We build axis modules for a large packaging-machine maker that reopens our prices every year.
The servo is the dearest item we buy in, so we want our own AC servo motor with a holding brake, shaft oil seal and absolute encoder.

1. Rating: 1.5 kW on a 220 V class drive; 4.9 N m continuous at 3000 rpm and 14.7 N m peak, in a 40 °C room.
2. The axis indexes all day: rotor inertia, brake included, at most 5 kg cm².
3. The brake holds at least 7 N m with power off. The drive gives it 24 V.
4. Position is absolute within a turn, and turns are still counted on the drive's 3.6 V battery. The link is RS-485 with 5 V.
5. Machine face: 100 mm square, four M8 screws on a 115 mm circle, pilot 95 h7 by 3 mm high.
6. Shaft end: 24 h6 by 40 mm, 8 mm key, M8 centre thread, ending 45 mm from the face. It bears 500 N radially at its middle and 200 N axially.
7. Our cable sets stay. They have MIL-DTL-5015 plugs: size 20 with four contacts, size 18 with ten, size 14S with two. All leave on one side.
8. Room: 245 mm behind the face, within the 100 mm square, except that the connector side may reach 100 mm from the shaft axis, plugs not counted. Mass at most 7.5 kg.
9. IP65 with plugs mated; the gearbox splashes oil at the shaft.
10. The depot must be able to change the front bearing and shaft seal without touching the winding or opening the joints of the main body.
11. 8,000 a year, at a works cost of at most 185 euros. Our works already winds simpler motors; tooling must pay back in two years, and final assembly stays by hand, with bench presses and one oven.

The designer's answer:

## What the shaft end asks for

At 3000 rpm, 4.9 N m is 1.54 kW. The peak is three times that. The 500 N acts 25 mm before the mounting face. With bearing centres 15 and 131.5 mm behind the face, the front bearing carries 500 × 156.5 / 116.5 = 672 N and the rear one 172 N. The room and the inertia limit call for a slim rotor, with brake and encoder in line behind it.

## Main choices

| Choice | Taken | Alternative | Why it loses |
|---|---|---|---|
| Drive | Direct | 3:1 reducer | The motor turns at 9000 rpm, and its inertia counts ninefold: it would have to stay under 5 / 9 = 0.56 kg cm² |
| Front end | Separate bearing shield; rotor leaves forwards | Bearing in a one-piece flange | Saves a casting, but the body bolts must come out before the front bearing can |
| Stator | One-piece ring | Twelve wound segments | They pack more wire, but must be joined into a round bore by hand; the ring already has room for the turns |
| Body | Extruded | Die-cast tube | 1.5° of draft over 123 mm is 3.2 mm a side, more than the 2.8 mm wall |
| Encoder | Magnetic | Optical | Brake dust can pass the shaft's opening into the encoder room; a glass disc would need another seal |
| Stator sheet | M400-50A, 0.5 mm | M270-35A, 0.35 mm | 200 sheets in place of 140, to save an estimated 13 W, under 1% of output |

## Torque from twelve teeth

The stator has twelve slots, the rotor ten poles. The stack is 92 mm outside, 50 mm in the bore and 70 mm long. The rotor measures 48.6 mm over its glass-fibre band, which leaves a gap of 0.7 mm.

Each tooth has 44 turns of 0.9 mm wire; the window takes 51 beside a 2.2 mm winding needle. Two coils in series give 88 turns, and two such pairs in parallel make a phase. With an estimated 0.6 mWb a pole, the back EMF at 3000 rpm is 4.44 × 250 × 88 × 0.933 × 0.0006 = 55 V a phase, or 0.52 N m/A. Rated torque takes 4.9 / 0.52 = 9.4 A and peak torque 28 A, if the teeth don't saturate.

The two magnet rows stand 3° apart against cogging. One rotor sheet serves both: its poles stand 1.5° off the keyway, and the rear pack is turned over.

The stator is shrunk in with 0.16 mm. The bore's tolerance takes up to 0.035 mm and a housing at 100 °C takes 0.085 mm, so 0.04 mm remains. A pin behind one tooth stops it turning.

## Holding the shaft

The sealed 6206 in front takes thrust both ways. Its inner ring sits between a collar and a retaining ring. The shield stands 0.3 mm off its seat, so the four M4 face screws clamp the outer ring against a lip of the flange with 4 × 1.5 / (0.19 × 0.004) = 7.9 kN.

The sealed 6204 behind slides in its seat under a wave washer of 230 N. At 100 °C the housing grows 0.11 mm more than the shaft, which takes 14 N of that. The remaining 216 N exceeds the 200 N thrust by only 8%, and the washer's own tolerance can use up that margin. That a push leaves the bearings loaded isn't shown, so a stronger washer must be chosen. An O-ring keeps its outer ring from creeping.

With a 200 N pull added to the washer, the 6206 sees about 0.56 × 672 + 1.9 × 430 = 1.2 kN. Against 19.5 kN that gives some 24,000 h at 3000 rpm.

The output keyway leaves a 20 mm circle of shaft. There, 500 N at 16 mm bends it with 10 MPa and 14.7 N m twists it with 9 MPa. The key screw's hole raises the latter about fourfold at its edge, to under 40 MPa, and the keyway's end the former about threefold, to some 30 MPa. C45 bears some 200 MPa in endless reversal. The key's flank sees 1225 N on 3 × 32 mm, or 13 MPa.

## Brake and encoder in line

A bought spring-applied brake, 78 mm across and 28 mm long, holds 8 N m. Its disc slides on a square hub with 0.08 mm of play. The hub is 30.5 mm over its corners and passes the rear shield's 34 mm hole, so it can be pressed on before the rotor goes in.

An aluminium tip carries the encoder magnet 10 mm beyond the brake, away from its coil's field. The board stands on three posts of the brake cover.

## Pieces

| Piece | Count | Material | Process and what it asks |
|---|---|---|---|
| Flange, front shield, rear shield, brake cover, encoder cover, pedestal | 1 each | A380 | Die-cast: draft, cored pockets; seats machined |
| Housing | 1 | 6063-T6 | Extruded: fins and bolt ways run its full length; bored |
| Stator lamination | 140 | M400-50A | Stamped, coated, bonded |
| Rotor lamination | 70 | DC01 | Stamped; bore finished to H7 |
| Slot liner | 12 | PET | Extruded, cut to length |
| End insulator | 2 | PPS-GF40 | Moulded, parted at the stack's face |
| Connection board, encoder board | 1 each | FR4 | Etched |
| Shaft | 1 | C45 | Turned, seal track hardened, seats ground |
| Balance ring | 2 | 6061-T6 | Turned |
| Brake hub | 1 | Sintered steel | Pressed to shape, bore reamed |
| Encoder tip | 1 | 6061-T6 | Turned |
| Gaskets | 3 | NBR | Cut from sheet |

At 8,000 a year, one die each is enough for the six castings and the two laminations. Bearings, seal, magnets, brake, receptacles, connectors, keys and screws are bought.

## Keeping oil out and leads short

The lip seal's open side faces the gearbox. O-rings seal the round joints, with 1.5 mm cord in grooves 1.2 mm deep. Flat gaskets seal the pedestal, encoder cover and encoder receptacle. The two thick ones are squeezed from 2 to 1.5 mm, with metal stops.

The phase leads make one spare turn inside the pedestal, so it can lie beside the motor while their plug goes through a slot onto the ring board. The earth lead, the longest, has its own screw on a bare land of the housing. Brake and encoder leads also have loops and keyed plugs.

## Bench order and depot work

1. Wind the stator, solder on its ring board, and drop it into the housing at 180 °C. The seat then opens by about 0.34 mm, twice the interference.
2. Bolt flange, housing and rear shield together with four long M5 bolts.
3. Build the rotor: rings, sheet packs, magnets, band, bearings. Press on the brake hub with the shaft's output end on the anvil, so that no bearing takes the force. Slip on the front shield.
4. Guide the rotor in from the front and tighten the face screws.
5. Fit brake, encoder tip, brake cover, encoder board and encoder cover; then the pedestal, lip seal and key.

The seal comes out from the front. For the front bearing, the depot unplugs the brake through its tower, removes brake cover and brake, undoes the face screws and draws the rotor forwards. The body bolts stay tight. The encoder offset is stored anew afterwards.

## Check against the brief

| Need | Verdict |
|---|---|
| 1. 4.9 N m at 3000 rpm, 40 °C | To be tested. Copper and iron lose an estimated 110 W and the released brake's coil 14 W. To stay near 100 °C, frame and machine face must shed 124 / 60 = 2.1 W/K |
| 1. 14.7 N m peak | To be tested: 28 A if the teeth stay linear. The drive gives no more, so their flux must be calculated first; if they saturate, the coils need more turns |
| 2. Inertia 5 kg cm² | Estimated 3.5, of which core, magnets and the shaft inside them 2.5; to be tested |
| 3. Brake 7 N m, 24 V | Met by its rating, 8 N m; to be tested hot |
| 4. Absolute position, turns on battery | Seven leads provide for it; the encoder board's circuit isn't drawn, and is to be tested |
| 5. Machine face | Met: 100 mm square, four 9 mm holes on 115 mm, pilot 95 h7 by 3 mm |
| 6. Shaft end and loads | Met: 24 h6 by 40 mm, 8 mm key, M8, ending at 45 mm; 1.2 kN on a 19.5 kN bearing. The preload left under a full push, hot, is to be tested with the stronger washer |
| 7. Receptacles | Met: all three on top. The size 18 plug's nut, some 34 mm across, clears the brake's tower by only about 2.4 mm, so its grip is to be tried; failing that, the encoder cover must grow longer and its receptacle move rearwards |
| 8. Room | Met: 220 mm behind the face, 88.2 mm above the axis, 100 mm wide |
| 8. Mass 7.5 kg | Estimated 6.2 kg; to be weighed |
| 9. IP65 | To be tested, plugs mated and oil splashed at the turning shaft |
| 10. Depot | Seal: met. Bearing: open. The body bolts stay tight, but brake cover and brake come off; the buyer must say whether the cover's joint belongs to the main body. If so, hub and cover need lead-ins, to let the rotor out and back through the closed brake |
| 11. 8,000 a year, by hand | Dies suit the volume; line time to be tested |
| 11. 185 euros, tooling payback | Not costed: pieces, labour and dies must be priced before release. M400-50A sheet, one rotor sheet for both rows, the magnetic encoder and the sintered hub serve it |

Weak spots that stay open:

- Heat margin is thin. The drive trips when the encoder reports 115 °C, and there is no sensor in the winding. The PET liners, nitrile seals and bearing grease have the least to spare; the grease may end the bearings' life before fatigue does, so its life at 100 °C must be worked out. If the heat run falls short of 4.9 N m, the stack must grow.
- The peak of 28 A exceeds the 23 A rating of the power contacts and the phase plug, so peaks must stay short; how short, the connectors' makers must say.
- The brake lets the shaft turn 0.3° each way; whether the axes allow that is to be asked.

design.py (build123d, millimetres) builds the pieces and their assembly, and ends with product, the parts list, where each made piece names the folder of its shop programs. Its other words: bodies: what moves as one, the first standing still; joins: how the copies of a body hold; joints: a tree, each at 0 in the pose drawn; cables: drawn only; order: each copy with the way it comes from, and how far; show: about six seconds of the product at work; stands: false if it is held, hung or bolted down; mounted: what a wall, door or bench holds; in_place: wound, tied or threaded where it sits; yearly: how many are made in a year; spec: the ratings, loads, sizes and flows of such a product; drives: what moves each axis. Part 1 of 2:

FILE: design.py
"""AC servo motor, 100 mm frame, 1.5 kW, 4.9 N m at 3000 rpm, with holding brake, oil seal and absolute encoder.

The pieces are drawn with z along the shaft, from the flange face to the rear, and y up.
Turned contours are lists of (diameter, z), in the order in which a tool follows them.
"""
import math

from build123d import *


# Mounting face: bolt circle and pilot of the IEC 60072 flange F115; the pilot is h7
FRAME = 100
FLANGE_T, FLANGE_R, FLANGE_CHAMFER = 10, 8, 1
MOUNT_PCD, MOUNT_HOLE = 115, 9
PILOT_D, PILOT_H, PILOT_CHAMFER = 95, 3, 0.8
DIAGONALS = (45, 135, 225, 315)

# Fits and usual sizes
SLIP, SPIGOT_PLAY = 0.03, 0.07  # come off the shaft: small seats, and the body's spigots (H7/f7)
LEAD_IN = 0.5
DRAFT, CORE_DRAFT, CAST_R = 1.5, 3, 0.8
CLEAR = {3: 3.4, 4: 4.5, 5: 5.5}
TAP_DRILL = {3: 2.5, 4: 3.3, 5: 4.2, 8: 6.8}
PITCH = {3: 0.5, 4: 0.7, 5: 0.8, 8: 1.25}
DRILL_POINT = 140
CORD, GROOVE_W, GROOVE_DEPTH = 1.5, 2, 1.2  # O-rings, squeezed by a fifth
SPIGOT_L, GROOVE_FROM_ROOT = 6, 1.8

# Joints of the body along the shaft
HOUSING_FRONT, HOUSING_REAR, SHIELD_REAR, COVER_REAR, BODY_L = 18, 141, 149, 182, 220
NOTCH, NOTCH_R, LOBE_R = 32.3, 8.3, 2  # corner reliefs for M8 screws on ISO 7089 washers
LOBE = (44.2, 26)
BOLT_AT = [(i * LOBE[0], j * LOBE[1]) for i in (1, -1) for j in (1, -1)]
COVER_SCREW_AT = [(y, x) for x, y in BOLT_AT]
DOWEL_AT, DOWEL_D, DOWEL_HOLE, DOWEL_IN = (20, 46), 3, 3.3, 5


def polar(radius, angle):
    return radius * math.cos(math.radians(angle)), radius * math.sin(math.radians(angle))


def square(side):
    return [(i * side / 2, j * side / 2) for i in (1, -1) for j in (1, -1)]


# Bearings (bore, outside, width) and lip seal
FRONT_BEARING, FRONT_BEARING_Z = (30, 62, 16), 7  # 6206
REAR_BEARING, REAR_BEARING_Z = (20, 47, 14), 124.5  # 6204
FRONT_BEARING_END, REAR_BEARING_END = FRONT_BEARING_Z + FRONT_BEARING[2], REAR_BEARING_Z + REAR_BEARING[2]
SEAL, SEAL_Z = (30, 45, 7), -2.5  # DIN 3760
SEAL_HOLLOW, SEAL_BACK, SEAL_GRIP, SEAL_OVERSIZE = (33.8, 40.4), 1.5, 0.3, 0.2
WAVE_WASHER, WAVES, WAVE_GAP, WAVE_SET = (39.5, 46.7, 0.56), 4, 2, 0.3  # 127 N/mm, 3.8 high when free: 230 N, more than the rated thrust
# Retaining rings: (groove diameter, thickness, radial width, groove width)
SHAFT_RING, HUB_RING = (28.6, 1.5, 3.5, 1.6), (14.3, 1, 2.2, 1.1)

# Front shield
POCKET_R, POCKET_CORNER, POCKET_DEPTH = (25.5, 41.5), 3.2, 2.5
NARROW_RIB, WIDE_RIB = 4, 15
SMALL_POCKET, SMALL_POCKET_AT, SMALL_POCKET_CORNER = (6.3, 10.5), 28.4, 2.2
POCKET_DRAFT, POCKET_FILLET, POCKET_EDGE = 5, 0.8, 0.5
FACE_SCREW_PCD, RECESS_W, RECESS_R, RECESS_DEPTH, RECESS_EDGE = 79, 10.2, 44.5, 4.5, 0.3
RECESS_CORNER = 0.6  # a die's corner is round
FACE_SCREW_AT = [polar(FACE_SCREW_PCD / 2, a) for a in DIAGONALS]
SHIELD_SEAT, HUB_BORE, HUB_END, HUB_GROOVE_Z = 6, 70.4, FRONT_BEARING_END - 1, 8.5
HUB_D, SEAL_WEB_D, RING_RELIEF = HUB_BORE - 0.1, 42, (54, 0.8)
BACK_POCKET_R, BACK_POCKET_DEPTH = (36.5, 44), 3.5
SHIELD_RIM = [(PILOT_D - 2 * PILOT_CHAMFER, -PILOT_H), (PILOT_D - SLIP, PILOT_CHAMFER - PILOT_H),
              (PILOT_D - SLIP, SHIELD_SEAT - LEAD_IN), (PILOT_D - 2 * LEAD_IN, SHIELD_SEAT)]
SHIELD_HUB = [(HUB_D - 2 * LEAD_IN, HUB_END), (HUB_D, HUB_END - LEAD_IN), (HUB_D, SHIELD_SEAT)]
SEAL_SEAT = [(SEAL[1] + 2 * LEAD_IN, -PILOT_H), (SEAL[1], LEAD_IN - PILOT_H), (SEAL[1], SEAL_Z + SEAL[2]), (SEAL_WEB_D, SEAL_Z + SEAL[2])]
FRONT_SEAT = [(FRONT_BEARING[1] + 2 * LEAD_IN, HUB_END), (FRONT_BEARING[1], HUB_END - LEAD_IN), (FRONT_BEARING[1], FRONT_BEARING_Z),
              (RING_RELIEF[0], FRONT_BEARING_Z), (RING_RELIEF[0], FRONT_BEARING_Z - RING_RELIEF[1]), (SEAL_WEB_D, FRONT_BEARING_Z - RING_RELIEF[1])]

# Stator: 12 slots, star, 44 turns of 0.9 mm wire a tooth, 0.52 N m/A
SLOTS, STATOR_D, STATOR_BORE = 12, 92, 50
SHRINK_FIT = 0.16  # the seat's H7 takes up to 0.035 of it, and a housing at 100 C takes 0.085
SHEET_T, SHEETS, STACK_FRONT = 0.5, 140, 42
STACK_L = SHEETS * SHEET_T
STACK_MIDDLE, STACK_REAR = STACK_FRONT + STACK_L / 2, STACK_FRONT + STACK_L
TOOTH_W, TOOTH_NECK, SLOT_FLOOR, SLOT_MOUTH, MOUTH_TOP, SLOT_CORNER = 6, 27.4, 40.8, 3, 26, 0.8
HALF_PITCH = 180 / SLOTS
TOOTH_ANGLES = [HALF_PITCH * (2 * k + 1) for k in range(SLOTS)]
PEG_R, PEG_HOLE, PEG_D, PEG_L = 43, 2.5, 2.2, 3
PEG_AT = [polar(PEG_R, a) for a in (45, 165, 195, 315)]  # an insulator goes on one way only
STATOR_PIN, STATOR_PIN_AT, PIN_NOTCH = (4, 8), (-12, 94), (4.1, 41.4)  # x, z behind a tooth; the notch's width and floor
LINER_T, LINER_SHORT, LINER_OUT, LINER_ROOM = 0.5, 0.3, 3.2, 3.5  # IEC 60664-1: 3.2 of creepage and 3 of air from the winding to earth
LINER_L = STACK_L + 2 * LINER_OUT
INSULATOR_D, INSULATOR_T, INSULATOR_H, INSULATOR_DRAFT = 89, 1.5, 11.5, 1
INSULATOR_RIM_T, CHEEK_W, CHEEK_H, SADDLE_H, SADDLE_R = 2.2, 11, 8.5, 4.8, 1.2
SADDLE_CORE, SADDLE_CORE_AT = (9, 3, 3), 34.5
COIL_R, NEEDLE_GAP, WIRE_D = (28.3, 40.1), 2.8, 0.9  # room for 51 turns beside a needle 2.2 wide
TERMINAL_R, TERMINAL, TERMINAL_IN, TERMINAL_FIT, TERMINAL_POST = 41.7, (1, 10), 4.5, 0.05, (4.5, 8.5)  # pin and post: across, high; 1.6 of wall all round the pin
TERMINAL_AT = [polar(TERMINAL_R, a) for a in TOOTH_ANGLES]
BOARD_T, RING_BOARD, RING_BOARD_Z = 1.6, (56, 89), STACK_REAR + INSULATOR_H
BOARD_PEG, BOARD_PILLAR_D, BOARD_PEG_HOLE = (2, 2.8), 3.8, 2.2
BOARD_PEG_AT = [polar(41.9, a) for a in (22.5, 142.5, 277.5)]  # uneven, so that the header comes under the housing's slot
TERMINAL_HOLE, TAIL_HOLE, TAIL_Y, TAIL_L = 1.3, 1.7, 32.3, BOARD_T + 0.8

# Keyed connectors inside the motor: socket and plug are (wide, thick, high); a square pin stands up to tip in each cavity of the plug
PHASE_LINK = dict(ways=3, pitch=5.7, socket=(18.4, 7.5, 13.8), plug=(16.6, 5.3, 18), floor=4, pin=1.1, tip=12, cavity=2.6)
ENCODER_LINK = dict(ways=7, pitch=2, socket=(15.9, 4.5, 6), plug=(14.6, 3.2, 6.5), floor=1.5, pin=0.45, tip=5, cavity=1.3)
BRAKE_LINK = dict(ENCODER_LINK, ways=2, socket=(5.9, 4.5, 6), plug=(4.6, 3.2, 6.5))
PLUG_GRIP, LATCH_W, LATCH_T, LATCH_CATCH, LATCH_Z = 0.04, 3, 0.9, 0.6, 6
PHASE_SOCKET_Y, PHASE_SOCKET_Z = 31, RING_BOARD_Z + BOARD_T + PHASE_LINK["socket"][1] / 2


def ways_of(link):
    """Where a connector's contacts lie along its row."""
    return [(k - (link["ways"] - 1) / 2) * link["pitch"] for k in range(link["ways"])]


# Flange, behind its face
FRONT_REGISTER, REAR_REGISTER, COVER_REGISTER = 90.4, 92.4, 87.4
FLANGE_WEB, FLANGE_ROOM_D, FLANGE_BOSS_D = 17.5, 84.4, 11
FLANGE_END = HOUSING_FRONT + SPIGOT_L
LOBE_CORE, SEAT_POCKET_R, SEAT_POCKET_DEPTH = (7, 13), (38.5, 46.5), 7.5
FACE_THREAD, BOLT_THREAD = 9, 12
SHIELD_BORE = PILOT_D - SLIP + SPIGOT_PLAY  # F7, since the pilot is h7
# The face screws, at 1.5 N m, clamp the front bearing's outer ring between the shield and a lip of the flange with 8 kN; the shield stands off its seat for that
CLAMP_GAP, CUP_D, LIP_BORE, LIP_END = 0.3, 79, RING_RELIEF[0], FRONT_BEARING_END + 5
FLANGE_SEAT = SHIELD_SEAT + CLAMP_GAP
FLANGE_BORE = [(SHIELD_BORE + 0.6, 0), (SHIELD_BORE, 0.3), (SHIELD_BORE, FLANGE_SEAT), (HUB_BORE + 1, FLANGE_SEAT), (HUB_BORE, FLANGE_SEAT + 1), (HUB_BORE, FRONT_BEARING_END),
               (LIP_BORE + 2 * LEAD_IN, FRONT_BEARING_END), (LIP_BORE, FRONT_BEARING_END + LEAD_IN), (LIP_BORE, LIP_END)]


def spigot(register, root, way):
    """Contour of a spigot that stands on z = root and points the given way, from its tip."""
    tip = root + way * SPIGOT_L
    return [(register - 2 * LEAD_IN, tip), (register - SPIGOT_PLAY, tip - way * LEAD_IN), (register - SPIGOT_PLAY, root)]


def groove_z(root, way):
    """Middle of the O-ring groove of that spigot."""
    return root + way * (GROOVE_FROM_ROOT + GROOVE_W / 2)


# Housing
FIN_PITCH, FIN_GAP, FIN_GAPS, FIN_ROOT_D, FIN_R, BOLT_WAY = 7, 3, 6, 98, 0.5, 6
HOUSING_BORE = [(REAR_REGISTER + 1, HOUSING_REAR), (REAR_REGISTER, HOUSING_REAR - 1), (REAR_REGISTER, STACK_REAR + 2), (STATOR_D, STACK_REAR + 1),
                (STATOR_D, STACK_FRONT), (FRONT_REGISTER, STACK_FRONT), (FRONT_REGISTER, HOUSING_FRONT + 1), (FRONT_REGISTER + 1, HOUSING_FRONT)]
LAND_Y, LAND_FRONT = FRAME / 2 - 0.3, 47  # milled flat, and left bare under the pedestal and the earth lug
LEAD_SLOT, LEAD_SLOT_Z = (26, 10), 129.5
EARTH_AT = (-16, 121)  # x, z
FOOT_SCREW_AT, FOOT_THREAD = [(x, z) for x in (27.5, -27.5) for z in (58, 127)], 7.2  # x, z

# Rear shield
REAR_WALL, BRAKE_Z = REAR_BEARING_END + WAVE_GAP, 144
REAR_BOSS_D, REAR_ROOM_D, REAR_SHAFT_HOLE, BRAKE_ROOM_D = 54, 85.5, 34, 81  # the shaft's hole passes the brake hub, which comes in on the rotor
REAR_RIB, REAR_RIB_FRONT, REAR_RIB_ANGLES = 3, 136, (30, 150, 210, 270, 330)
BOLT_L, BOLT_SEAT, BOLT_COUNTERBORE = 135, 143.7, 9
BRAKE_D, BRAKE_PCD, BRAKE_BOSS_D, BRAKE_BOSS_FRONT = 78, 68, 9, 135.5
BRAKE_SCREW_AT = [polar(BRAKE_PCD / 2, a) for a in REAR_RIB_ANGLES if a % 120 == 30]
BRAKE_DOWEL_AT = polar(BRAKE_PCD / 2, REAR_RIB_ANGLES[2])  # it keeps the brake's socket at the top
CREEP_GROOVE_D, CREEP_GROOVE_Z = 49.5, REAR_BEARING_Z + REAR_BEARING[2] / 2  # its O-ring lets the outer ring slide, but not creep round
REAR_SEAT = [(REAR_BEARING[1] + 2 * LEAD_IN, REAR_BEARING_Z), (REAR_BEARING[1] + 0.01, REAR_BEARING_Z + LEAD_IN),
             (REAR_BEARING[1] + 0.01, REAR_WALL), (REAR_SHAFT_HOLE, REAR_WALL)]
BRAKE_SEAT = [(BRAKE_ROOM_D, SHIELD_REAR + SPIGOT_L), (BRAKE_ROOM_D, BRAKE_Z + 3), (BRAKE_D + 0.1, BRAKE_Z + 2), (BRAKE_D + 0.1, BRAKE_Z), (REAR_SHAFT_HOLE, BRAKE_Z)]

# Brake and its hub
BRAKE_BORE, BRAKE_BODY_L, BRAKE_GAP, ARMATURE_T, DISC_T, BRAKE_PLATE_T, BRAKE_L = 34, 16.3, 0.3, 4, 4.1, 3, 28
BRAKE_COIL, DISC_D, BRAKE_SPACER_D = (42, 58, 13), 58, 7.5
HUB_AF, HUB_CORNER, HUB_PLAY, BRAKE_HUB_Z, BRAKE_HUB_L, BRAKE_SHAFT_D = 24, 4, 0.08, 154, 16, 15
HUB_FIT = 0.025  # the hub goes on warm
BRAKE_KEY, BRAKE_KEY_DEPTH, HUB_KEYWAY_TOP = (5, 5, 14), 3, 9.8  # DIN 6885
BRAKE_HUB_END = BRAKE_HUB_Z + BRAKE_HUB_L
BRAKE_SOCKET_Y, BRAKE_SOCKET_Z = 36.5, 157.8

# Brake cover, which carries the encoder
COVER_FLANGE_T, COVER_D, COVER_ROOM_D, COVER_WALL_T, COVER_DRAFT, COVER_RIB_R = 6, 93, 86.6, 4, 1, 0.9
COVER_BORE = [(COVER_REGISTER + 1, SHIELD_REAR), (COVER_REGISTER, SHIELD_REAR + 1), (COVER_REGISTER, SHIELD_REAR + SPIGOT_L + 1)]
CAP_SCREW_R, CAP_BOSS_D, CAP_BOSS_FRONT, CAP_THREAD = 39, 9, 173, 6.2
CAP_SCREW_AT = [polar(CAP_SCREW_R, a) for a in DIAGONALS]
CAP_PILOT_D, CAP_PILOT_H, CAP_PILOT_ROOM = 61.6, 4, 56
BRAKE_TOWER_W, BRAKE_TOWER_TOP, BRAKE_PORT_Z, BRAKE_PORT_THREAD = 33, 58, 165, 5.7
TOWER_POCKET, TOWER_POCKET_Y = (27, 4, 4), 48
PRY_NOTCH = (8, 4, 1.5)  # wide, from the edge, high
ENCODER_Z, ENCODER_BOARD_D, POST_D, POST_THREAD, ENCODER_HOLE = 187, 54, 7, 5.2, 3.2
POST_AT = [polar(22, a) for a in (30, 150, 270)]
TIP_D, TIP_HOLE, TIP_END, TIP_SCREW_SEAT, TIP_COUNTERBORE = 14, 15, 184.5, 178.5, 6  # the magnet ends 1.2 before the sensor
SENSOR_MAGNET = (10, 2.5)
SOCKET_AT, SOCKET_HOLE = (0, 15), 0.75

# Gaskets
GASKET_T, GASKET_ROOM = 2, 1.5  # squeezed by a quarter, between machined faces and against a machined stop
THIN_GASKET_T, THIN_GASKET_ROOM = 0.5, 0.4

# Encoder cover
CAP_FRONT = COVER_REAR + GASKET_ROOM
CAP_D, CAP_WALL, CAP_LUG_D, CAP_LUG_T, CAP_EDGE_R = 68, 3, 9, 5, 2
CAP_FOOT_D = 7.5
TOWER_W, TOWER_TOP, TOWER_ROOF = 39, 42, 3.5
TOWER_RIB_GAP, TOWER_RIB_Y, TOWER_THREAD = 20, 34, 5.2

# Pedestal and receptacles
PEDESTAL_W, PEDESTAL_R, POWER_Y, POWER_Z = 39, 3.5, 66, 70
DUCT_W, DUCT_FRONT, DUCT_TOP, DUCT_SHOULDER = 47, 62, 65, 3.5
DUCT_REAR, PEDESTAL_WALL, PEDESTAL_DRAFT = 138, 3, 1
FOOT, FOOT_Z, FOOT_R = (62, 92.5, 3.8), 94.25, 3.5
FOOT_GASKET, GASKET_R, GASKET_PLAY = (47.2, 87.7), 4.5, 0.4
GASKET_RECESS = (FOOT_GASKET[0] + GASKET_PLAY, FOOT_GASKET[1] + GASKET_PLAY, GASKET_R + GASKET_PLAY / 2)
PEDESTAL_BOSS_D, PEDESTAL_BOSS_Y, PEDESTAL_THREAD = 7.5, 56, 6.6
SIGNAL_Y, SIGNAL_Z = TOWER_TOP + THIN_GASKET_ROOM, 201.5
# MIL-DTL-5015 box receptacles, shells 20, 18 and 14S; ring: the bore of the O-ring under the flange
POWER = dict(flange=PEDESTAL_W, thick=4.3, holes=29.4, thread=32, height=22.2, mouth=25.4, barrel=28.6, cutout=29, pin=2.4, ring=30)
SIGNAL = dict(flange=35, thick=3.2, holes=27, thread=28.6, height=19.5, mouth=22.2, barrel=25.4, cutout=26, pin=1.6)
BRAKE_PORT = dict(flange=30.2, thick=3.2, holes=23, thread=22.2, height=17.5, mouth=17.5, barrel=19, cutout=20.5, pin=1.6, ring=21)
COUPLING_PITCH, COUPLING_DEPTH, COUPLING_TURNS = 2, 1.1, 8
BARREL_L, INSERT_TOP, CUP_L, PIN_SHORT = 3.5, 6, 7, 3
POWER_PINS, BRAKE_PINS = square(8), [(2.4, 0), (-2.4, 0)]
SIGNAL_PINS = [(x, 0) for x in (-6.9, -2.3, 2.3, 6.9)] + [(x, y) for y in (4.6, -4.6) for x in (-4.6, 0, 4.6)]
LUG_T, LOCK_WASHER_T, LUG_L = 0.8, 0.6, 16

# Rotor: ten poles in two rows
POLES, ROW_OFFSET, CORE_D, CORE_BORE, CORE_FIT = 10, 3, 42, 30, 0.03  # H7/p6: the sheets' bore is shaved, the shaft's seat ground
POLE_RIB = (1, 0.6)  # width, height
CORE_KEY, CORE_KEY_DEPTH = (6, 4, 63), 2.5  # DIN 6885-3; it clocks both packs of sheets, and their fit carries the torque
CORE_KEYWAY = (6.1, 16.8, 0.5)  # width, top, corner
ROTOR_SHEET_T, PACK_SHEETS = 1, 35  # the core turns with its field, so plain sheet of this thickness loses under a watt
PACK_L = PACK_SHEETS * ROTOR_SHEET_T
MAGNET_T, MAGNET_EDGE_T, MAGNET_ARC, GLUE_LINE, BAND_T = 3, 1.1, 32.6, 0.05, 0.25
MAGNET_L = PACK_L - 0.4
ROTOR_D = CORE_D + 2 * (GLUE_LINE + MAGNET_T)
BALANCE_T, BALANCE_BORE = 4, 29.96  # shrunk on; heat takes half of the fit

# Shaft: end 24 h6 x 40, key 8 x 7 x 36 to DIN 6885 with one round end, centre hole M8
SHAFT_D, SHAFT_OUT, SHOULDER_Z, SHAFT_CHAMFER, SHOULDER_CHAMFER, SHOULDER_R = 24, 45, -5, 1.4, 0.6, 1
KEY, KEY_DEPTH = (8, 7, 36), 4
KEY_SCREW_Z, KEY_SCREW_SEAT, KEY_THREAD = -18, 3.7, 5.5
END_THREAD, END_COUNTERSINKS = 18, ((10, 120), (9.4, 90))  # the chamfer that guards the centre, and the centre: across, angle
COLLAR_D, COLLAR_END, BACKING_D, NECK_D = 36, STACK_FRONT - BALANCE_T, 26, 18
CORE_SEAT_END = STACK_REAR + BALANCE_T + 1
TIP_Z, TIP_SPIGOT, TIP_THREAD, TIP_CENTRE = 172.5, (10, 3.5), 7, 4.5
SHAFT_END = TIP_Z + TIP_SPIGOT[1]
K5 = 0.01  # bearing seats
SEAL_TRACK_D = SEAL[0] - 0.05  # h11: the bearing passes without scoring it
SHAFT_FRONT = [(SHAFT_D - 2 * SHAFT_CHAMFER, -SHAFT_OUT), (SHAFT_D, SHAFT_CHAMFER - SHAFT_OUT), (SHAFT_D, SHOULDER_Z),
               (SEAL[0] - 2 * SHOULDER_CHAMFER, SHOULDER_Z), (FRONT_BEARING[0] + K5, SHOULDER_Z + SHOULDER_CHAMFER), (FRONT_BEARING[0] + K5, FRONT_BEARING_END),
               (COLLAR_D, FRONT_BEARING_END), (COLLAR_D, COLLAR_END)]
SHAFT_REAR = [(TIP_SPIGOT[0] - 2 * LEAD_IN, SHAFT_END), (TIP_SPIGOT[0] - SLIP, SHAFT_END - LEAD_IN), (TIP_SPIGOT[0] - SLIP, TIP_Z),
              (BRAKE_SHAFT_D - 0.6, TIP_Z), (BRAKE_SHAFT_D + HUB_FIT, TIP_Z - 0.3), (BRAKE_SHAFT_D + HUB_FIT, BRAKE_HUB_Z),
              (NECK_D, BRAKE_HUB_Z), (NECK_D, REAR_BEARING_END + 1),
              (REAR_BEARING[0] - 2 * LEAD_IN, REAR_BEARING_END + 1), (REAR_BEARING[0] + K5, REAR_BEARING_END), (REAR_BEARING[0] + K5, REAR_BEARING_Z),
              (BACKING_D, REAR_BEARING_Z), (BACKING_D, CORE_SEAT_END),
              (CORE_BORE - 2 * LEAD_IN, CORE_SEAT_END), (CORE_BORE + CORE_FIT, CORE_SEAT_END - 1), (CORE_BORE + CORE_FIT, COLLAR_END), (COLLAR_D, COLLAR_END)]


# Sketches and tools that several pieces share

def half_section(contour):
    """The closed half section through these (diameter, z), to revolve about z."""
    with BuildSketch(Plane.XZ) as section:
        Polygon(*[(d / 2, z) for d, z in contour], align=None)
    return section.sketch


def to_axis(contour):
    """The half section between a contour and the axis."""
    return half_section([(0, contour[0][1]), *contour, (0, contour[-1][1])])


def ring_section(inner, outer, z0, z1):
    return half_section([(inner, z0), (outer, z0), (outer, z1), (inner, z1)])


def o_ring_groove(register, z):
    return ring_section(register - 2 * GROOVE_DEPTH, register, z - GROOVE_W / 2, z + GROOVE_W / 2)


def rearward(z):
    return Plane.XY.offset(z)


def forward(z):
    """The plane at z that faces the front, with y still up."""
    return Plane((0, 0, z), x_dir=(-1, 0, 0), z_dir=(0, 0, -1))


def upward(y, z=0):
    """The level plane at height y, with its origin at z; its own y points to the front."""
    return Plane((0, y, z), x_dir=(1, 0, 0), z_dir=(0, 1, 0))


def downward(y, z=0):
    """The same plane seen from below; its own y points to the rear."""
    return Plane((0, y, z), x_dir=(1, 0, 0), z_dir=(0, -1, 0))


def drill_depth(size, thread):
    return round(thread + 2 * PITCH[size], 1)


def blind_hole(size, thread, core=None):
    """A tapped or reamed hole, down from z = 0: its full size, the core hole and the drill's point."""
    core, deep = core or TAP_DRILL[size], drill_depth(size, thread)
    point = core / 2 / math.tan(math.radians(DRILL_POINT / 2))
    with BuildPart() as hole:
        revolve(half_section([(0, 0), (size, 0), (size, -thread), (core, -thread), (core, -deep), (0, -deep - point)]), Axis.Z)
    return hole.part


def body_outline():
    """The square body with its four corner reliefs."""
    with BuildSketch() as outline:
        Rectangle(FRAME, FRAME)
        with Locations(*square(2 * NOTCH + FRAME / 2)):
            RectangleRounded(FRAME / 2, FRAME / 2, NOTCH_R, mode=Mode.SUBTRACT)
        fillet([v for v in outline.vertices() if max(abs(v.X), abs(v.Y)) > FRAME / 2 - 0.1], LOBE_R)
    return outline.sketch


def sectors(radii, narrow_rib, wide_rib, corner):
    """Pockets between two radii, parted by ribs on the axes and on the diagonals."""
    with BuildSketch() as pockets:
        Circle(radii[1])
        Circle(radii[0], mode=Mode.SUBTRACT)
        for angle, width in ((0, narrow_rib), (90, narrow_rib), (45, wide_rib), (135, wide_rib)):
            Rectangle(FRAME, width, rotation=angle, mode=Mode.SUBTRACT)
        fillet(pockets.vertices(), corner)
    return pockets.sketch


def edges_at(part, z):
    return part.edges().filter_by_position(Axis.Z, z - 0.01, z + 0.01).filter_by(Plane.XY)


def radius_of(edge):
    return math.hypot(edge.position_at(0.5).X, edge.position_at(0.5).Y)


# The housings

def make_front_shield():
    face = -PILOT_H
    with BuildPart() as shield:
        revolve(half_section(SHIELD_RIM + SHIELD_HUB[::-1] + FRONT_SEAT + SEAL_SEAT[::-1]), Axis.Z)
        # eight large and four small pockets, blended at floor and rim
        extrude(rearward(face) * sectors(POCKET_R, NARROW_RIB, WIDE_RIB, POCKET_CORNER), POCKET_DEPTH, taper=POCKET_DRAFT, mode=Mode.SUBTRACT)
        with BuildSketch(rearward(face)):
            with PolarLocations(SMALL_POCKET_AT, 4, DIAGONALS[0]):
                RectangleRounded(*SMALL_POCKET, SMALL_POCKET_CORNER)
        extrude(amount=POCKET_DEPTH, taper=POCKET_DRAFT, mode=Mode.SUBTRACT)
        fillet(edges_at(shield, face + POCKET_DEPTH), POCKET_FILLET)
        fillet([e for e in edges_at(shield, face) if SEAL[1] / 2 + 1 < radius_of(e) < RECESS_R], POCKET_EDGE)
        # screw recesses, round at the inner end
        with BuildSketch(rearward(face)) as recesses:
            with PolarLocations((FACE_SCREW_PCD + RECESS_W) / 2, 4, DIAGONALS[0]):
                SlotCenterToCenter(RECESS_W, RECESS_W)
            Circle(RECESS_R, mode=Mode.INTERSECT)
            fillet([v for v in recesses.vertices() if math.hypot(v.X, v.Y) > RECESS_R - 0.1], RECESS_CORNER)
        extrude(amount=RECESS_DEPTH, taper=CORE_DRAFT, mode=Mode.SUBTRACT)
        fillet(shield.edges(Select.LAST).filter_by_position(Axis.Z, face - 0.01, face + 0.01), RECESS_EDGE)
        with Locations(*FACE_SCREW_AT):
            Hole(CLEAR[4] / 2)
        # the back is cored out between the screw pads
        extrude(forward(SHIELD_SEAT) * sectors(BACK_POCKET_R, NARROW_RIB, RECESS_W + 2 * NARROW_RIB, 2), BACK_POCKET_DEPTH, taper=POCKET_DRAFT, mode=Mode.SUBTRACT)
        fillet(edges_at(shield, SHIELD_SEAT - BACK_POCKET_DEPTH), CAST_R)
        revolve(o_ring_groove(HUB_BORE, HUB_GROOVE_Z + GROOVE_W / 2), Axis.Z, mode=Mode.SUBTRACT)
    return shield.part


def make_flange():
    with BuildPart() as flange:
        with BuildSketch(forward(FLANGE_T)):
            RectangleRounded(FRAME, FRAME, FLANGE_R)
        extrude(amount=FLANGE_T, taper=COVER_DRAFT)
        chamfer(edges_at(flange, 0), FLANGE_CHAMFER)
        # body and spigot
        extrude(rearward(FLANGE_T) * body_outline(), HOUSING_FRONT - FLANGE_T, taper=DRAFT)
        revolve(to_axis(spigot(FRONT_REGISTER, HOUSING_FRONT, 1)), Axis.Z)
        revolve(o_ring_groove(FRONT_REGISTER, groove_z(HOUSING_FRONT, 1)), Axis.Z, mode=Mode.SUBTRACT)
        # the cup with the bearing's lip, cored out round it between the bosses of the face screws
        with BuildSketch(rearward(FLANGE_END)):
            Circle(CUP_D / 2)
        extrude(amount=LIP_END - FLANGE_END, taper=CORE_DRAFT)
        extrude(forward(FLANGE_END) * sectors((CUP_D / 2, FLANGE_ROOM_D / 2), NARROW_RIB, FLANGE_BOSS_D, 1), FLANGE_END - FLANGE_WEB, taper=CORE_DRAFT, mode=Mode.SUBTRACT)
        with BuildSketch(forward(HOUSING_FRONT)):
            with Locations(*COVER_SCREW_AT):
                Circle(LOBE_CORE[0] / 2)
        extrude(amount=LOBE_CORE[1], taper=CORE_DRAFT, mode=Mode.SUBTRACT)
        revolve(to_axis(FLANGE_BORE), Axis.Z, mode=Mode.SUBTRACT)
        extrude(rearward(FLANGE_SEAT) * sectors(SEAT_POCKET_R, NARROW_RIB, FLANGE_BOSS_D, 2), SEAT_POCKET_DEPTH, taper=POCKET_DRAFT, mode=Mode.SUBTRACT)
        for floor in (FLANGE_SEAT + SEAT_POCKET_DEPTH, HOUSING_FRONT - LOBE_CORE[1]):
            fillet([e for e in edges_at(flange, floor) if radius_of(e) > HUB_BORE / 2 + 0.1], CAST_R)
        with PolarLocations(MOUNT_PCD / 2, 4, DIAGONALS[0]):
            Hole(MOUNT_HOLE / 2)
        with Locations(forward(FLANGE_SEAT)), Locations(*FACE_SCREW_AT):
            add(blind_hole(4, FACE_THREAD), mode=Mode.SUBTRACT)
        with Locations(rearward(HOUSING_FRONT)):
            with Locations(*BOLT_AT):
                add(blind_hole(5, BOLT_THREAD), mode=Mode.SUBTRACT)
        with Locations((*DOWEL_AT, HOUSING_FRONT)):
            add(blind_hole(DOWEL_D, DOWEL_IN, core=DOWEL_D - 0.2), mode=Mode.SUBTRACT)
    return flange.part


def housing_profile():
    """The extrusion: cooling fins on three sides, a flat top for the pedestal, four bolt ways."""
    with BuildSketch() as gaps:
        for angle in (0, 180, 270):
            with Locations(Rot(0, 0, angle) * Pos(FRAME / 2, 0)), GridLocations(0, FIN_PITCH, 1, FIN_GAPS):
                Rectangle(FRAME / 4, FIN_GAP)
        Circle(FIN_ROOT_D / 2, mode=Mode.SUBTRACT)
    with BuildSketch() as profile:
        add(body_outline())
        add(gaps.sketch, mode=Mode.SUBTRACT)
        fillet([v for v in profile.vertices() if min(abs(v.X), abs(v.Y)) < FIN_PITCH * FIN_GAPS / 2], FIN_R)
        with Locations(*BOLT_AT):
            Circle(BOLT_WAY / 2, mode=Mode.SUBTRACT)
    return profile.sketch


def make_housing():
    with BuildPart() as housing:
        extrude(rearward(HOUSING_FRONT) * housing_profile(), HOUSING_REAR - HOUSING_FRONT)
        revolve(to_axis(HOUSING_BORE), Axis.Z, mode=Mode.SUBTRACT)
        with BuildSketch(upward(LAND_Y, LAND_FRONT)):
            Rectangle(FRAME, HOUSING_REAR, align=(Align.CENTER, Align.MAX))
        extrude(amount=FRAME / 2 - LAND_Y, mode=Mode.SUBTRACT)
        with BuildSketch(upward(FRAME / 2, LEAD_SLOT_Z)):
            SlotOverall(*LEAD_SLOT)
        for (x, z), diameter in ((EARTH_AT, 4), (STATOR_PIN_AT, STATOR_PIN[0])):
            with BuildSketch(upward(FRAME / 2, z)):
                with Locations((x, 0)):
                    Circle(diameter / 2)
        extrude(amount=-FRAME / 4, mode=Mode.SUBTRACT)
        with Locations(upward(LAND_Y)), Locations(*[(x, -z) for x, z in FOOT_SCREW_AT]):
            add(blind_hole(3, FOOT_THREAD), mode=Mode.SUBTRACT)
        with Locations((*DOWEL_AT, HOUSING_FRONT), (*DOWEL_AT, HOUSING_REAR)):
            Hole(DOWEL_HOLE / 2, DOWEL_IN + 2)
    return housing.part


def make_rear_shield():
    with BuildPart() as shield:
        extrude(rearward(HOUSING_REAR) * body_outline(), SHIELD_REAR - HOUSING_REAR, taper=DRAFT)
        for register, root, way in ((REAR_REGISTER, HOUSING_REAR, -1), (COVER_REGISTER, SHIELD_REAR, 1)):
            revolve(to_axis(spigot(register, root, way)), Axis.Z)
            revolve(o_ring_groove(register, groove_z(root, way)), Axis.Z, mode=Mode.SUBTRACT)
        with BuildSketch(rearward(HOUSING_REAR - SPIGOT_L)):
            Circle(REAR_ROOM_D / 2)
        extrude(amount=REAR_WALL - HOUSING_REAR + SPIGOT_L, taper=CORE_DRAFT, mode=Mode.SUBTRACT)
        # bearing boss, ribs, and bosses for the brake's screws and dowel
        with BuildSketch(forward(REAR_WALL)):
            Circle(REAR_BOSS_D / 2 + 0.5)
        extrude(amount=REAR_WALL - REAR_BEARING_Z, taper=DRAFT)
        with BuildSketch(forward(REAR_WALL)):
            with Locations(*[Rot(0, 0, a) * Pos((REAR_BOSS_D + REAR_ROOM_D) / 4, 0) for a in REAR_RIB_ANGLES]):
                Rectangle((REAR_ROOM_D - REAR_BOSS_D) / 2 + 2, REAR_RIB)
        extrude(amount=REAR_WALL - REAR_RIB_FRONT, taper=CORE_DRAFT)
        with BuildSketch(forward(REAR_WALL)):
            with Locations(*BRAKE_SCREW_AT, BRAKE_DOWEL_AT):
                Circle(BRAKE_BOSS_D / 2)
        extrude(amount=REAR_WALL - BRAKE_BOSS_FRONT, taper=CORE_DRAFT)
        fillet(edges_at(shield, REAR_WALL), CAST_R)
        revolve(to_axis(REAR_SEAT + BRAKE_SEAT[::-1]), Axis.Z, mode=Mode.SUBTRACT)
        revolve(ring_section(REAR_SHAFT_HOLE, CREEP_GROOVE_D, CREEP_GROOVE_Z - GROOVE_W / 2, CREEP_GROOVE_Z + GROOVE_W / 2), Axis.Z, mode=Mode.SUBTRACT)
        with Locations(rearward(SHIELD_REAR)):
            with Locations(*BOLT_AT):
                CounterBoreHole(CLEAR[5] / 2, BOLT_COUNTERBORE / 2, SHIELD_REAR - BOLT_SEAT)
            with Locations(*COVER_SCREW_AT, *BRAKE_SCREW_AT):
                Hole(4 / 2)
            with Locations(DOWEL_AT, BRAKE_DOWEL_AT):
                Hole(DOWEL_D / 2)
    return shield.part


def ring_seat_d(size):
    return size["ring"] + 2 * GROOVE_W


def receptacle_seat(size, depth, thread):
    """What is cut away under a receptacle, down from z = 0: its opening, its O-ring's counterbore and four tapped holes."""
    with BuildPart() as seat:
        revolve(to_axis([(ring_seat_d(size), 0), (ring_seat_d(size), -GROOVE_DEPTH), (size["cutout"], -GROOVE_DEPTH), (size["cutout"], -depth)]), Axis.Z)
        with Locations(*square(size["holes"])):
            add(blind_hole(3, thread))
    return seat.part


def tower_pocket():
    """The brake's tower is cored out from both ends."""
    with BuildSketch() as pocket:
        with Locations((0, TOWER_POCKET_Y)):
            RectangleRounded(*TOWER_POCKET[:2], 1.5)
    return pocket.sketch


def pry_notches():
    """Two places in the brake cover's joint for a screwdriver's blade."""
    with BuildSketch() as notches:
        with PolarLocations(FRAME / 2, 2):
            RectangleRounded(2 * PRY_NOTCH[1], PRY_NOTCH[0], 1.5)
    return notches.sketch


def brake_cover_casting():
    cup_front, floor = SHIELD_REAR + COVER_FLANGE_T, COVER_REAR - COVER_WALL_T
    with BuildPart() as cover:
        extrude(rearward(SHIELD_REAR) * body_outline(), COVER_FLANGE_T, taper=DRAFT)
        # the cup, with ribs in line with the housing's fins, and a tower for the brake's receptacle
        with BuildSketch(rearward(cup_front)):
            Circle(COVER_D / 2)
        extrude(amount=COVER_REAR - cup_front, taper=COVER_DRAFT)
        for angle in (0, 90):
            with BuildSketch(rearward(cup_front).rotated((0, 0, angle))):
                with GridLocations(0, FIN_PITCH, 1, FIN_GAPS - 1):
                    RectangleRounded(FRAME - 1, FIN_PITCH - FIN_GAP, COVER_RIB_R)
            extrude(amount=COVER_REAR - cup_front, taper=COVER_DRAFT)
        with BuildSketch(rearward(SHIELD_REAR)):
            RectangleRounded(BRAKE_TOWER_W, BRAKE_TOWER_TOP + 1, CAST_R, align=(Align.CENTER, Align.MIN))
        extrude(amount=COVER_REAR - SHIELD_REAR, taper=COVER_DRAFT)
        for end in (rearward(SHIELD_REAR), forward(COVER_REAR)):
            extrude(end * tower_pocket(), TOWER_POCKET[2], taper=POCKET_DRAFT, mode=Mode.SUBTRACT)
        extrude(rearward(SHIELD_REAR) * pry_notches(), PRY_NOTCH[2], mode=Mode.SUBTRACT)
        with BuildSketch(rearward(SHIELD_REAR)):
            Circle(COVER_ROOM_D / 2)
        extrude(amount=floor - SHIELD_REAR, taper=DRAFT, mode=Mode.SUBTRACT)
        fillet(edges_at(cover, floor), 1.5)
        with BuildSketch(forward(floor)):
            with Locations(*CAP_SCREW_AT):
                Circle(CAP_BOSS_D / 2)
        extrude(amount=floor - CAP_BOSS_FRONT, taper=CORE_DRAFT)
        # pilot for the encoder cover, posts for the encoder board
        pilot_end = COVER_REAR + CAP_PILOT_H
        revolve(half_section([(CAP_PILOT_ROOM, COVER_REAR), (CAP_PILOT_D, COVER_REAR), (CAP_PILOT_D, pilot_end - LEAD_IN),
                              (CAP_PILOT_D - 2 * LEAD_IN, pilot_end), (CAP_PILOT_ROOM + 2 * LEAD_IN, pilot_end)]), Axis.Z)
        with BuildSketch(rearward(COVER_REAR)):
            with Locations(*POST_AT):
                Circle(POST_D / 2)
        extrude(amount=ENCODER_Z - COVER_REAR, taper=CORE_DRAFT)
    return cover.part


def make_brake_cover():
    with BuildPart() as cover:
        add(brake_cover_casting())
        revolve(to_axis(COVER_BORE), Axis.Z, mode=Mode.SUBTRACT)
        Hole(TIP_HOLE / 2, BODY_L)
        with Locations(rearward(SHIELD_REAR + COVER_FLANGE_T)):
            with Locations(*COVER_SCREW_AT):
                Hole(CLEAR[4] / 2)
            with Locations(DOWEL_AT):
                Hole(DOWEL_HOLE / 2)
        with Locations(rearward(COVER_REAR)), Locations(*CAP_SCREW_AT):
            add(blind_hole(3, CAP_THREAD), mode=Mode.SUBTRACT)
        with Locations(rearward(ENCODER_Z)), Locations(*POST_AT):
            add(blind_hole(3, POST_THREAD), mode=Mode.SUBTRACT)
        # the seat of the brake's receptacle
        split(bisect_by=upward(BRAKE_TOWER_TOP), keep=Keep.BOTTOM)
        with Locations(upward(BRAKE_TOWER_TOP, BRAKE_PORT_Z)):
            add(receptacle_seat(BRAKE_PORT, BRAKE_TOWER_TOP - BRAKE_D / 2, BRAKE_PORT_THREAD), mode=Mode.SUBTRACT)
    return cover.part


def cap_outline(diameter, *steps):
    """The encoder cover across: round, with a tower for the receptacle in steps of (width, top)."""
    with BuildSketch() as outline:
        Circle(diameter / 2)
        for width, top in steps:
            Rectangle(width, top, align=(Align.CENTER, Align.MIN))
        fillet([v for v in outline.vertices() if v.Y > 1], CAP_EDGE_R)
    return outline.sketch


def cap_lugs():
    with BuildSketch() as lugs:
        for angle in DIAGONALS[:2]:
            SlotCenterToCenter(2 * CAP_SCREW_R, CAP_LUG_D, rotation=angle)
    return lugs.sketch


def cap_room():
    """Two ribs under the roof keep the holes of the receptacle's screws blind."""
    return cap_outline(CAP_D - 2 * CAP_WALL, (TOWER_W - 2 * CAP_WALL, TOWER_RIB_Y), (TOWER_RIB_GAP, TOWER_TOP - TOWER_ROOF))


def encoder_cover_casting():
    length = BODY_L - CAP_FRONT
    with BuildPart() as cap:
        extrude(rearward(CAP_FRONT) * cap_outline(CAP_D, (TOWER_W, TOWER_TOP + 1)), length, taper=COVER_DRAFT)
        chamfer(edges_at(cap, BODY_L), 0.8)
        extrude(rearward(CAP_FRONT) * cap_lugs(), CAP_LUG_T, taper=CORE_DRAFT)
        extrude(rearward(CAP_FRONT) * cap_room(), length - CAP_WALL, taper=DRAFT, mode=Mode.SUBTRACT)
        fillet(edges_at(cap, BODY_L - CAP_WALL), CAST_R)
        # feet, which seat on metal when the gasket is squeezed by a quarter
        with BuildSketch(forward(CAP_FRONT)):
            with Locations(*CAP_SCREW_AT):
                Circle(CAP_FOOT_D / 2)
        extrude(amount=GASKET_ROOM)
    return cap.part


def make_encoder_cover():
    with BuildPart() as cap:
        add(encoder_cover_casting())
        with Locations(*[(x, y, CAP_FRONT) for x, y in CAP_SCREW_AT]):
            Hole(CLEAR[3] / 2)
        # the receptacle's seat
        split(bisect_by=upward(TOWER_TOP), keep=Keep.BOTTOM)
        with BuildSketch(upward(TOWER_TOP, SIGNAL_Z)):
            Circle(SIGNAL["cutout"] / 2)
        extrude(amount=TOWER_RIB_Y - TOWER_TOP - 1.5, mode=Mode.SUBTRACT)
        with Locations(upward(TOWER_TOP, SIGNAL_Z)), Locations(*square(SIGNAL["holes"])):
            add(blind_hole(3, TOWER_THREAD), mode=Mode.SUBTRACT)
    return cap.part


def pedestal_room():
    """Plan of the room for the leads, about z = 0."""
    wall = PEDESTAL_WALL
    with BuildSketch() as room:
        with Locations((0, -POWER_Z)):
            Rectangle(PEDESTAL_W - 2 * wall, PEDESTAL_W - 2 * wall)
        with Locations((0, -(DUCT_FRONT + DUCT_REAR) / 2)):
            Rectangle(DUCT_W - 2 * wall, DUCT_REAR - DUCT_FRONT - 2 * wall)
        fillet(room.vertices(), 1.5)
    return room.sketch


def pedestal_casting():
    foot_top, ceiling = LAND_Y + FOOT[2], DUCT_TOP - PEDESTAL_WALL
    lean = 2 * (POWER_Y - foot_top) * math.tan(math.radians(PEDESTAL_DRAFT))
    with BuildPart() as pedestal:
        # the duct, with sloping shoulders
        with BuildSketch(upward(foot_top, (DUCT_FRONT + DUCT_REAR) / 2)):
            RectangleRounded(DUCT_W + lean, DUCT_REAR - DUCT_FRONT, DUCT_SHOULDER + 1)
        extrude(amount=DUCT_TOP - foot_top, taper=PEDESTAL_DRAFT)
        chamfer(pedestal.edges().group_by(Axis.Y)[-1], DUCT_SHOULDER)
        # the receptacle's block
        with BuildSketch(upward(foot_top, POWER_Z)):
            RectangleRounded(PEDESTAL_W + lean, PEDESTAL_W + lean, PEDESTAL_R)
        extrude(amount=POWER_Y - foot_top, taper=PEDESTAL_DRAFT)
        # foot, room for the leads and screw bosses
        with BuildSketch(upward(LAND_Y, FOOT_Z)):
            RectangleRounded(FOOT[0], FOOT[1], FOOT_R)
        extrude(amount=FOOT[2], taper=CORE_DRAFT)
        fillet(pedestal.faces().filter_by(Plane.XZ).group_by(Axis.Y)[1][0].inner_wires()[0].edges(), CAST_R)
        extrude(upward(LAND_Y) * pedestal_room(), ceiling - LAND_Y, taper=CORE_DRAFT, mode=Mode.SUBTRACT)
        fillet(pedestal.edges().filter_by_position(Axis.Y, ceiling - 0.01, ceiling + 0.01).filter_by(Plane.XZ), CAST_R)
        with BuildSketch(downward(ceiling, POWER_Z)):
            with Locations(*square(POWER["holes"])):
                Circle(PEDESTAL_BOSS_D / 2)
        extrude(amount=ceiling - PEDESTAL_BOSS_Y, taper=CORE_DRAFT)
    return pedestal.part


def make_pedestal():
    with BuildPart() as pedestal:
        add(pedestal_casting())
        # the foot's bare rim seats on the housing's bare land: it stops the gasket's squeeze and earths the pedestal
        with BuildSketch(upward(LAND_Y, FOOT_Z)):
            RectangleRounded(*GASKET_RECESS)
        extrude(amount=GASKET_ROOM, mode=Mode.SUBTRACT)
        # the plated shell of the receptacle seats on bare metal round its O-ring
        with Locations(upward(POWER_Y, POWER_Z)):
            add(receptacle_seat(POWER, 2 * PEDESTAL_WALL, PEDESTAL_THREAD), mode=Mode.SUBTRACT)
        with Locations(downward(LAND_Y)), Locations(*FOOT_SCREW_AT):
            Hole(CLEAR[3] / 2)
    return pedestal.part


# Gaskets, at their free thickness

def make_pedestal_gasket():
    with BuildPart() as gasket:
        with BuildSketch():
            with Locations((0, -FOOT_Z)):
                RectangleRounded(*FOOT_GASKET, GASKET_R)
            add(pedestal_room(), mode=Mode.SUBTRACT)
        extrude(amount=GASKET_T)
    return gasket.part


def make_cover_gasket():
    with BuildPart() as gasket:
        with BuildSketch():
            add(cap_outline(CAP_D, (TOWER_W, TOWER_TOP)))
            add(cap_room(), mode=Mode.SUBTRACT)
        extrude(amount=GASKET_T)
    return gasket.part


def receptacle_flange(size):
    with BuildSketch() as flange:
        RectangleRounded(size["flange"], size["flange"], PEDESTAL_R)
        with Locations(*square(size["holes"])):
            Circle(CLEAR[3] / 2, mode=Mode.SUBTRACT)
    return flange.sketch

def make_signal_gasket():
    with BuildPart() as gasket:
        extrude(receptacle_flange(SIGNAL), THIN_GASKET_T)
        Hole(SIGNAL["cutout"] / 2)
    return gasket.part


# The stator

def slot_wall():
    """One side of a slot that opens toward the axis along -y, from its mouth to the middle of its floor."""
    c, s = polar(1, HALF_PITCH)
    neck, root = [(y * s - TOOTH_W / 2 * c, y * c + TOOTH_W / 2 * s) for y in (TOOTH_NECK, SLOT_FLOOR)]
    return [(SLOT_MOUTH / 2, MOUTH_TOP), neck, root, (0, SLOT_FLOOR / c)]


def slot_lining():
    """Both sides of the slot as one line."""
    wall = slot_wall()
    return wall + [(-x, y) for x, y in wall[-2::-1]]


def slot_shape():
    with BuildSketch() as slot:
        Polygon((SLOT_MOUTH / 2, STATOR_BORE / 2 - 1), *slot_lining(), (-SLOT_MOUTH / 2, STATOR_BORE / 2 - 1), align=None)
        fillet([v for v in slot.vertices() if v.Y > MOUTH_TOP + 0.1], SLOT_CORNER)
    return slot.sketch


def all_slots():
    with BuildSketch() as slots:
        with PolarLocations(0, SLOTS):
            add(slot_shape())
    return slots.sketch


def pin_notch():
    with BuildSketch() as notch:
        with Locations((STATOR_PIN_AT[0], PIN_NOTCH[1])):
            RectangleRounded(PIN_NOTCH[0], STATOR_D / 2 - PIN_NOTCH[1], 0.3, align=(Align.CENTER, Align.MIN))
    return notch.sketch


def make_stator_lamination():
    with BuildPart() as sheet:
        with BuildSketch():
            Circle((STATOR_D + SHRINK_FIT) / 2)
            Circle(STATOR_BORE / 2, mode=Mode.SUBTRACT)
            add(all_slots(), mode=Mode.SUBTRACT)
            add(pin_notch(), mode=Mode.SUBTRACT)
            with Locations(*PEG_AT):
                Circle(PEG_HOLE / 2, mode=Mode.SUBTRACT)
        extrude(amount=SHEET_T)
    return sheet.part


def liner_line():
    """The outer face of a slot liner, which ends short of the slot's mouth."""
    points = [Vector(p) for p in slot_lining()]
    for end, inward in ((0, 1), (-1, -2)):
        points[end] += (points[inward] - points[end]).normalized() * LINER_SHORT
    return points


def make_slot_liner():
    with BuildPart() as liner:
        with BuildSketch():
            with BuildLine():
                FilletPolyline(*liner_line(), radius=SLOT_CORNER)
                offset(amount=LINER_T, side=Side.LEFT)
            make_face()
        extrude(amount=LINER_L, dir=(0, 0, 1))
    return liner.part


def insulator_hollows():
    """What is cored from the stack's side: room for the ends of the liners, and a pocket in each saddle."""
    with BuildPart() as hollows:
        extrude(all_slots(), LINER_ROOM, dir=(0, 0, 1))
        with BuildSketch():
            with PolarLocations(SADDLE_CORE_AT, SLOTS, HALF_PITCH):
                RectangleRounded(*SADDLE_CORE[:2], 0.8)
        extrude(amount=SADDLE_CORE[2], taper=INSULATOR_DRAFT)
    return hollows.part


def make_end_insulator():
    wall, saddle_w = SLOT_FLOOR - LINER_T, TOOTH_W + 2 * LINER_T
    cheek = COIL_R[0] - 0.1 - INSULATOR_T / 2
    with BuildPart() as tooth:
        with BuildSketch(Plane.YZ.offset(cheek)) as saddle:
            Rectangle(saddle_w, SADDLE_H, align=(Align.CENTER, Align.MIN))
            fillet(saddle.vertices().group_by(Axis.Y)[-1], SADDLE_R)
        extrude(amount=SLOT_FLOOR + LINER_T - cheek)
        with BuildSketch():
            with Locations((cheek, 0)):
                RectangleRounded(INSULATOR_T, CHEEK_W, 0.4)
        extrude(amount=CHEEK_H, taper=INSULATOR_DRAFT)
    with BuildPart() as peg:
        Cylinder(BOARD_PEG[0] / 2, BOARD_PEG[1], align=(Align.CENTER, Align.CENTER, Align.MIN))
        chamfer(edges_at(peg, BOARD_PEG[1]), LEAD_IN)
    with BuildPart() as insulator:
        with BuildSketch():
            Circle(INSULATOR_D / 2)
        extrude(amount=INSULATOR_RIM_T, taper=INSULATOR_DRAFT)
        # the outer wall, with pillars for the connection board
        with BuildSketch():
            RegularPolygon(wall + INSULATOR_T, SLOTS, major_radius=False)
        extrude(amount=INSULATOR_H, taper=INSULATOR_DRAFT)
        with BuildSketch():
            with Locations(*BOARD_PEG_AT):
                Circle(BOARD_PILLAR_D / 2)
        extrude(amount=INSULATOR_H, taper=INSULATOR_DRAFT)
        with BuildSketch(forward(INSULATOR_H)):
            RegularPolygon(wall + INSULATOR_H * math.tan(math.radians(INSULATOR_DRAFT)), SLOTS, major_radius=False)
        extrude(amount=INSULATOR_H, taper=INSULATOR_DRAFT, mode=Mode.SUBTRACT)
        # a full round post for each terminal pin; the coil's end goes through a notch to it
        with BuildSketch():
            with Locations(*TERMINAL_AT):
                Circle(TERMINAL_POST[0] / 2)
        extrude(amount=TERMINAL_POST[1], taper=INSULATOR_DRAFT)
        with BuildSketch(forward(INSULATOR_H)):
            with PolarLocations(TERMINAL_R, SLOTS, HALF_PITCH):
                Rectangle(2 * TERMINAL_POST[0], TERMINAL_POST[0] + 0.4)
        extrude(amount=INSULATOR_H - TERMINAL_POST[1], taper=INSULATOR_DRAFT, mode=Mode.SUBTRACT)
        with Locations(rearward(TERMINAL_POST[1])), Locations(*TERMINAL_AT):
            Hole((TERMINAL[0] - TERMINAL_FIT) / 2, TERMINAL_IN)
        with PolarLocations(0, SLOTS, HALF_PITCH):
            add(tooth.part)
        add(insulator_hollows(), mode=Mode.SUBTRACT)
        # pegs for the stack and for the board
        with BuildSketch(Plane.XY.rotated((180, 0, 0))):
            with Locations(*PEG_AT):
                Circle(PEG_D / 2)
        extrude(amount=PEG_L, taper=INSULATOR_DRAFT)
        with Locations(rearward(INSULATOR_H)), Locations(*BOARD_PEG_AT):
            add(peg.part)
    return insulator.part


def make_coil():
    """A coil on the tooth along x, about the middle of the stack. One end is wrapped round its pin; the other runs on to its twin."""
    former, wrap = (TOOTH_W + 2 * LINER_T, STACK_L + 2 * SADDLE_H), STACK_L / 2 + TERMINAL_POST[1] + 0.1
    with BuildPart() as coil:
        for radius in COIL_R:
            build = radius * math.tan(math.radians(HALF_PITCH)) - (NEEDLE_GAP + former[0]) / 2
            with BuildSketch(Plane.YZ.offset(radius)):
                RectangleRounded(former[0] + 2 * build, former[1] + 2 * build, SADDLE_R + build)
        loft(ruled=True)
        with BuildSketch(Plane.YZ):
            RectangleRounded(*former, SADDLE_R)
        extrude(amount=SLOT_FLOOR, mode=Mode.SUBTRACT)
        # the outermost end turns lie round the posts of both insulators
        with Locations((TERMINAL_R, 0)):
            Cylinder(TERMINAL_POST[0] / 2, 2 * wrap, mode=Mode.SUBTRACT)
        with BuildSketch(rearward(wrap)):
            with Locations((TERMINAL_R, 0)):
                Rectangle(3 * WIRE_D, WIRE_D, align=(Align.MAX, Align.CENTER))
                Circle(TERMINAL[0] / 2 + WIRE_D)
                Circle((TERMINAL[0] + SLIP) / 2, mode=Mode.SUBTRACT)
        extrude(amount=2 * WIRE_D)
    return coil.part


def make_connection_board():
    with BuildPart() as board:
        with BuildSketch():
            Circle(RING_BOARD[1] / 2)
            Circle(RING_BOARD[0] / 2, mode=Mode.SUBTRACT)
            for places, diameter in ((TERMINAL_AT, TERMINAL_HOLE), (BOARD_PEG_AT, BOARD_PEG_HOLE), ([(x, TAIL_Y) for x in ways_of(PHASE_LINK)], TAIL_HOLE)):
                with Locations(*places):
                    Circle(diameter / 2, mode=Mode.SUBTRACT)
        extrude(amount=BOARD_T)
    return board.part


# The rotor, with its keyways toward +x

def keyway_plane(diameter, depth, z):
    """A keyway's floor; its own x lies along the shaft."""
    return Plane((diameter / 2 - depth, 0, z), x_dir=(0, 0, 1), z_dir=(1, 0, 0))


def key_ends(key, middle):
    return [middle + way * (key[2] - key[0]) / 2 for way in (-1, 1)]


# (shaft diameter, width, depth, z of the centres of both round ends)
KEYWAYS = [(SHAFT_D, KEY[0], KEY_DEPTH, -SHAFT_OUT - KEY[0], KEY[2] - SHAFT_OUT - KEY[0] / 2),
           (CORE_BORE, CORE_KEY[0], CORE_KEY_DEPTH, *key_ends(CORE_KEY, STACK_MIDDLE)),
           (BRAKE_SHAFT_D, BRAKE_KEY[0], BRAKE_KEY_DEPTH, *key_ends(BRAKE_KEY, BRAKE_HUB_Z + BRAKE_HUB_L / 2))]
# (groove diameter, from z, to z)
RING_GROOVES = [(SHAFT_RING[0], FRONT_BEARING_Z - SHAFT_RING[3], FRONT_BEARING_Z), (HUB_RING[0], BRAKE_HUB_END, BRAKE_HUB_END + HUB_RING[3])]


def make_shaft():
    with BuildPart() as shaft:
        revolve(to_axis(SHAFT_FRONT[:-1] + SHAFT_REAR[::-1]), Axis.Z)
        fillet(edges_at(shaft, SHOULDER_Z).filter_by(GeomType.CIRCLE).sort_by(SortBy.RADIUS)[0], SHOULDER_R)
        for diameter, z0, z1 in [(SEAL_TRACK_D, SHOULDER_Z, FRONT_BEARING_Z), *RING_GROOVES]:
            revolve(ring_section(diameter, COLLAR_D, z0, z1), Axis.Z, mode=Mode.SUBTRACT)
        for diameter, width, depth, z0, z1 in KEYWAYS:
            with BuildSketch(keyway_plane(diameter, depth, (z0 + z1) / 2)):
                SlotCenterToCenter(z1 - z0, width)
            extrude(amount=2 * depth, mode=Mode.SUBTRACT)
        with Locations(forward(-SHAFT_OUT)):
            add(blind_hole(8, END_THREAD), mode=Mode.SUBTRACT)
            for diameter, angle in END_COUNTERSINKS:
                CounterSinkHole(8 / 2, diameter / 2, 2, angle)
        with Locations(keyway_plane(SHAFT_D, KEY_DEPTH, KEY_SCREW_Z)):
            add(blind_hole(3, KEY_THREAD), mode=Mode.SUBTRACT)
        with Locations(rearward(SHAFT_END)):
            add(blind_hole(3, TIP_THREAD), mode=Mode.SUBTRACT)
            CounterSinkHole(3 / 2, TIP_CENTRE / 2, 1, 90)
    return shaft.part


def make_rotor_lamination():
    """Its poles stand half the rows' offset off the keyway; the rear pack goes on face down."""
    with BuildPart() as sheet:
        with BuildSketch():
            Circle(CORE_D / 2)
            with PolarLocations(CORE_D / 2, POLES, ROW_OFFSET / 2 + 180 / POLES):
                RectangleRounded(2 * POLE_RIB[1], POLE_RIB[0], 0.25)
            Circle(CORE_BORE / 2, mode=Mode.SUBTRACT)
            RectangleRounded(CORE_KEYWAY[1], CORE_KEYWAY[0], CORE_KEYWAY[2], align=(Align.MIN, Align.CENTER), mode=Mode.SUBTRACT)
        extrude(amount=ROTOR_SHEET_T)
    return sheet.part


def make_magnet():
    inner, half = CORE_D / 2 + GLUE_LINE, MAGNET_ARC / 2
    with BuildPart() as magnet:
        with BuildSketch():
            with BuildLine():
                seat = ThreePointArc(polar(inner, half), (inner, 0), polar(inner, -half))
                crown = ThreePointArc(polar(inner + MAGNET_EDGE_T, -half), (inner + MAGNET_T, 0), polar(inner + MAGNET_EDGE_T, half))
                Line(seat @ 1, crown @ 0)
                Line(crown @ 1, seat @ 0)
            make_face()
        extrude(amount=MAGNET_L, dir=(0, 0, 1))
    return magnet.part


def tube(inner, outer, length):
    with BuildPart() as part:
        revolve(ring_section(inner, outer, 0, length), Axis.Z)
    return part.part


def make_magnet_band():
    return tube(ROTOR_D, ROTOR_D + 2 * BAND_T, STACK_L + BALANCE_T)
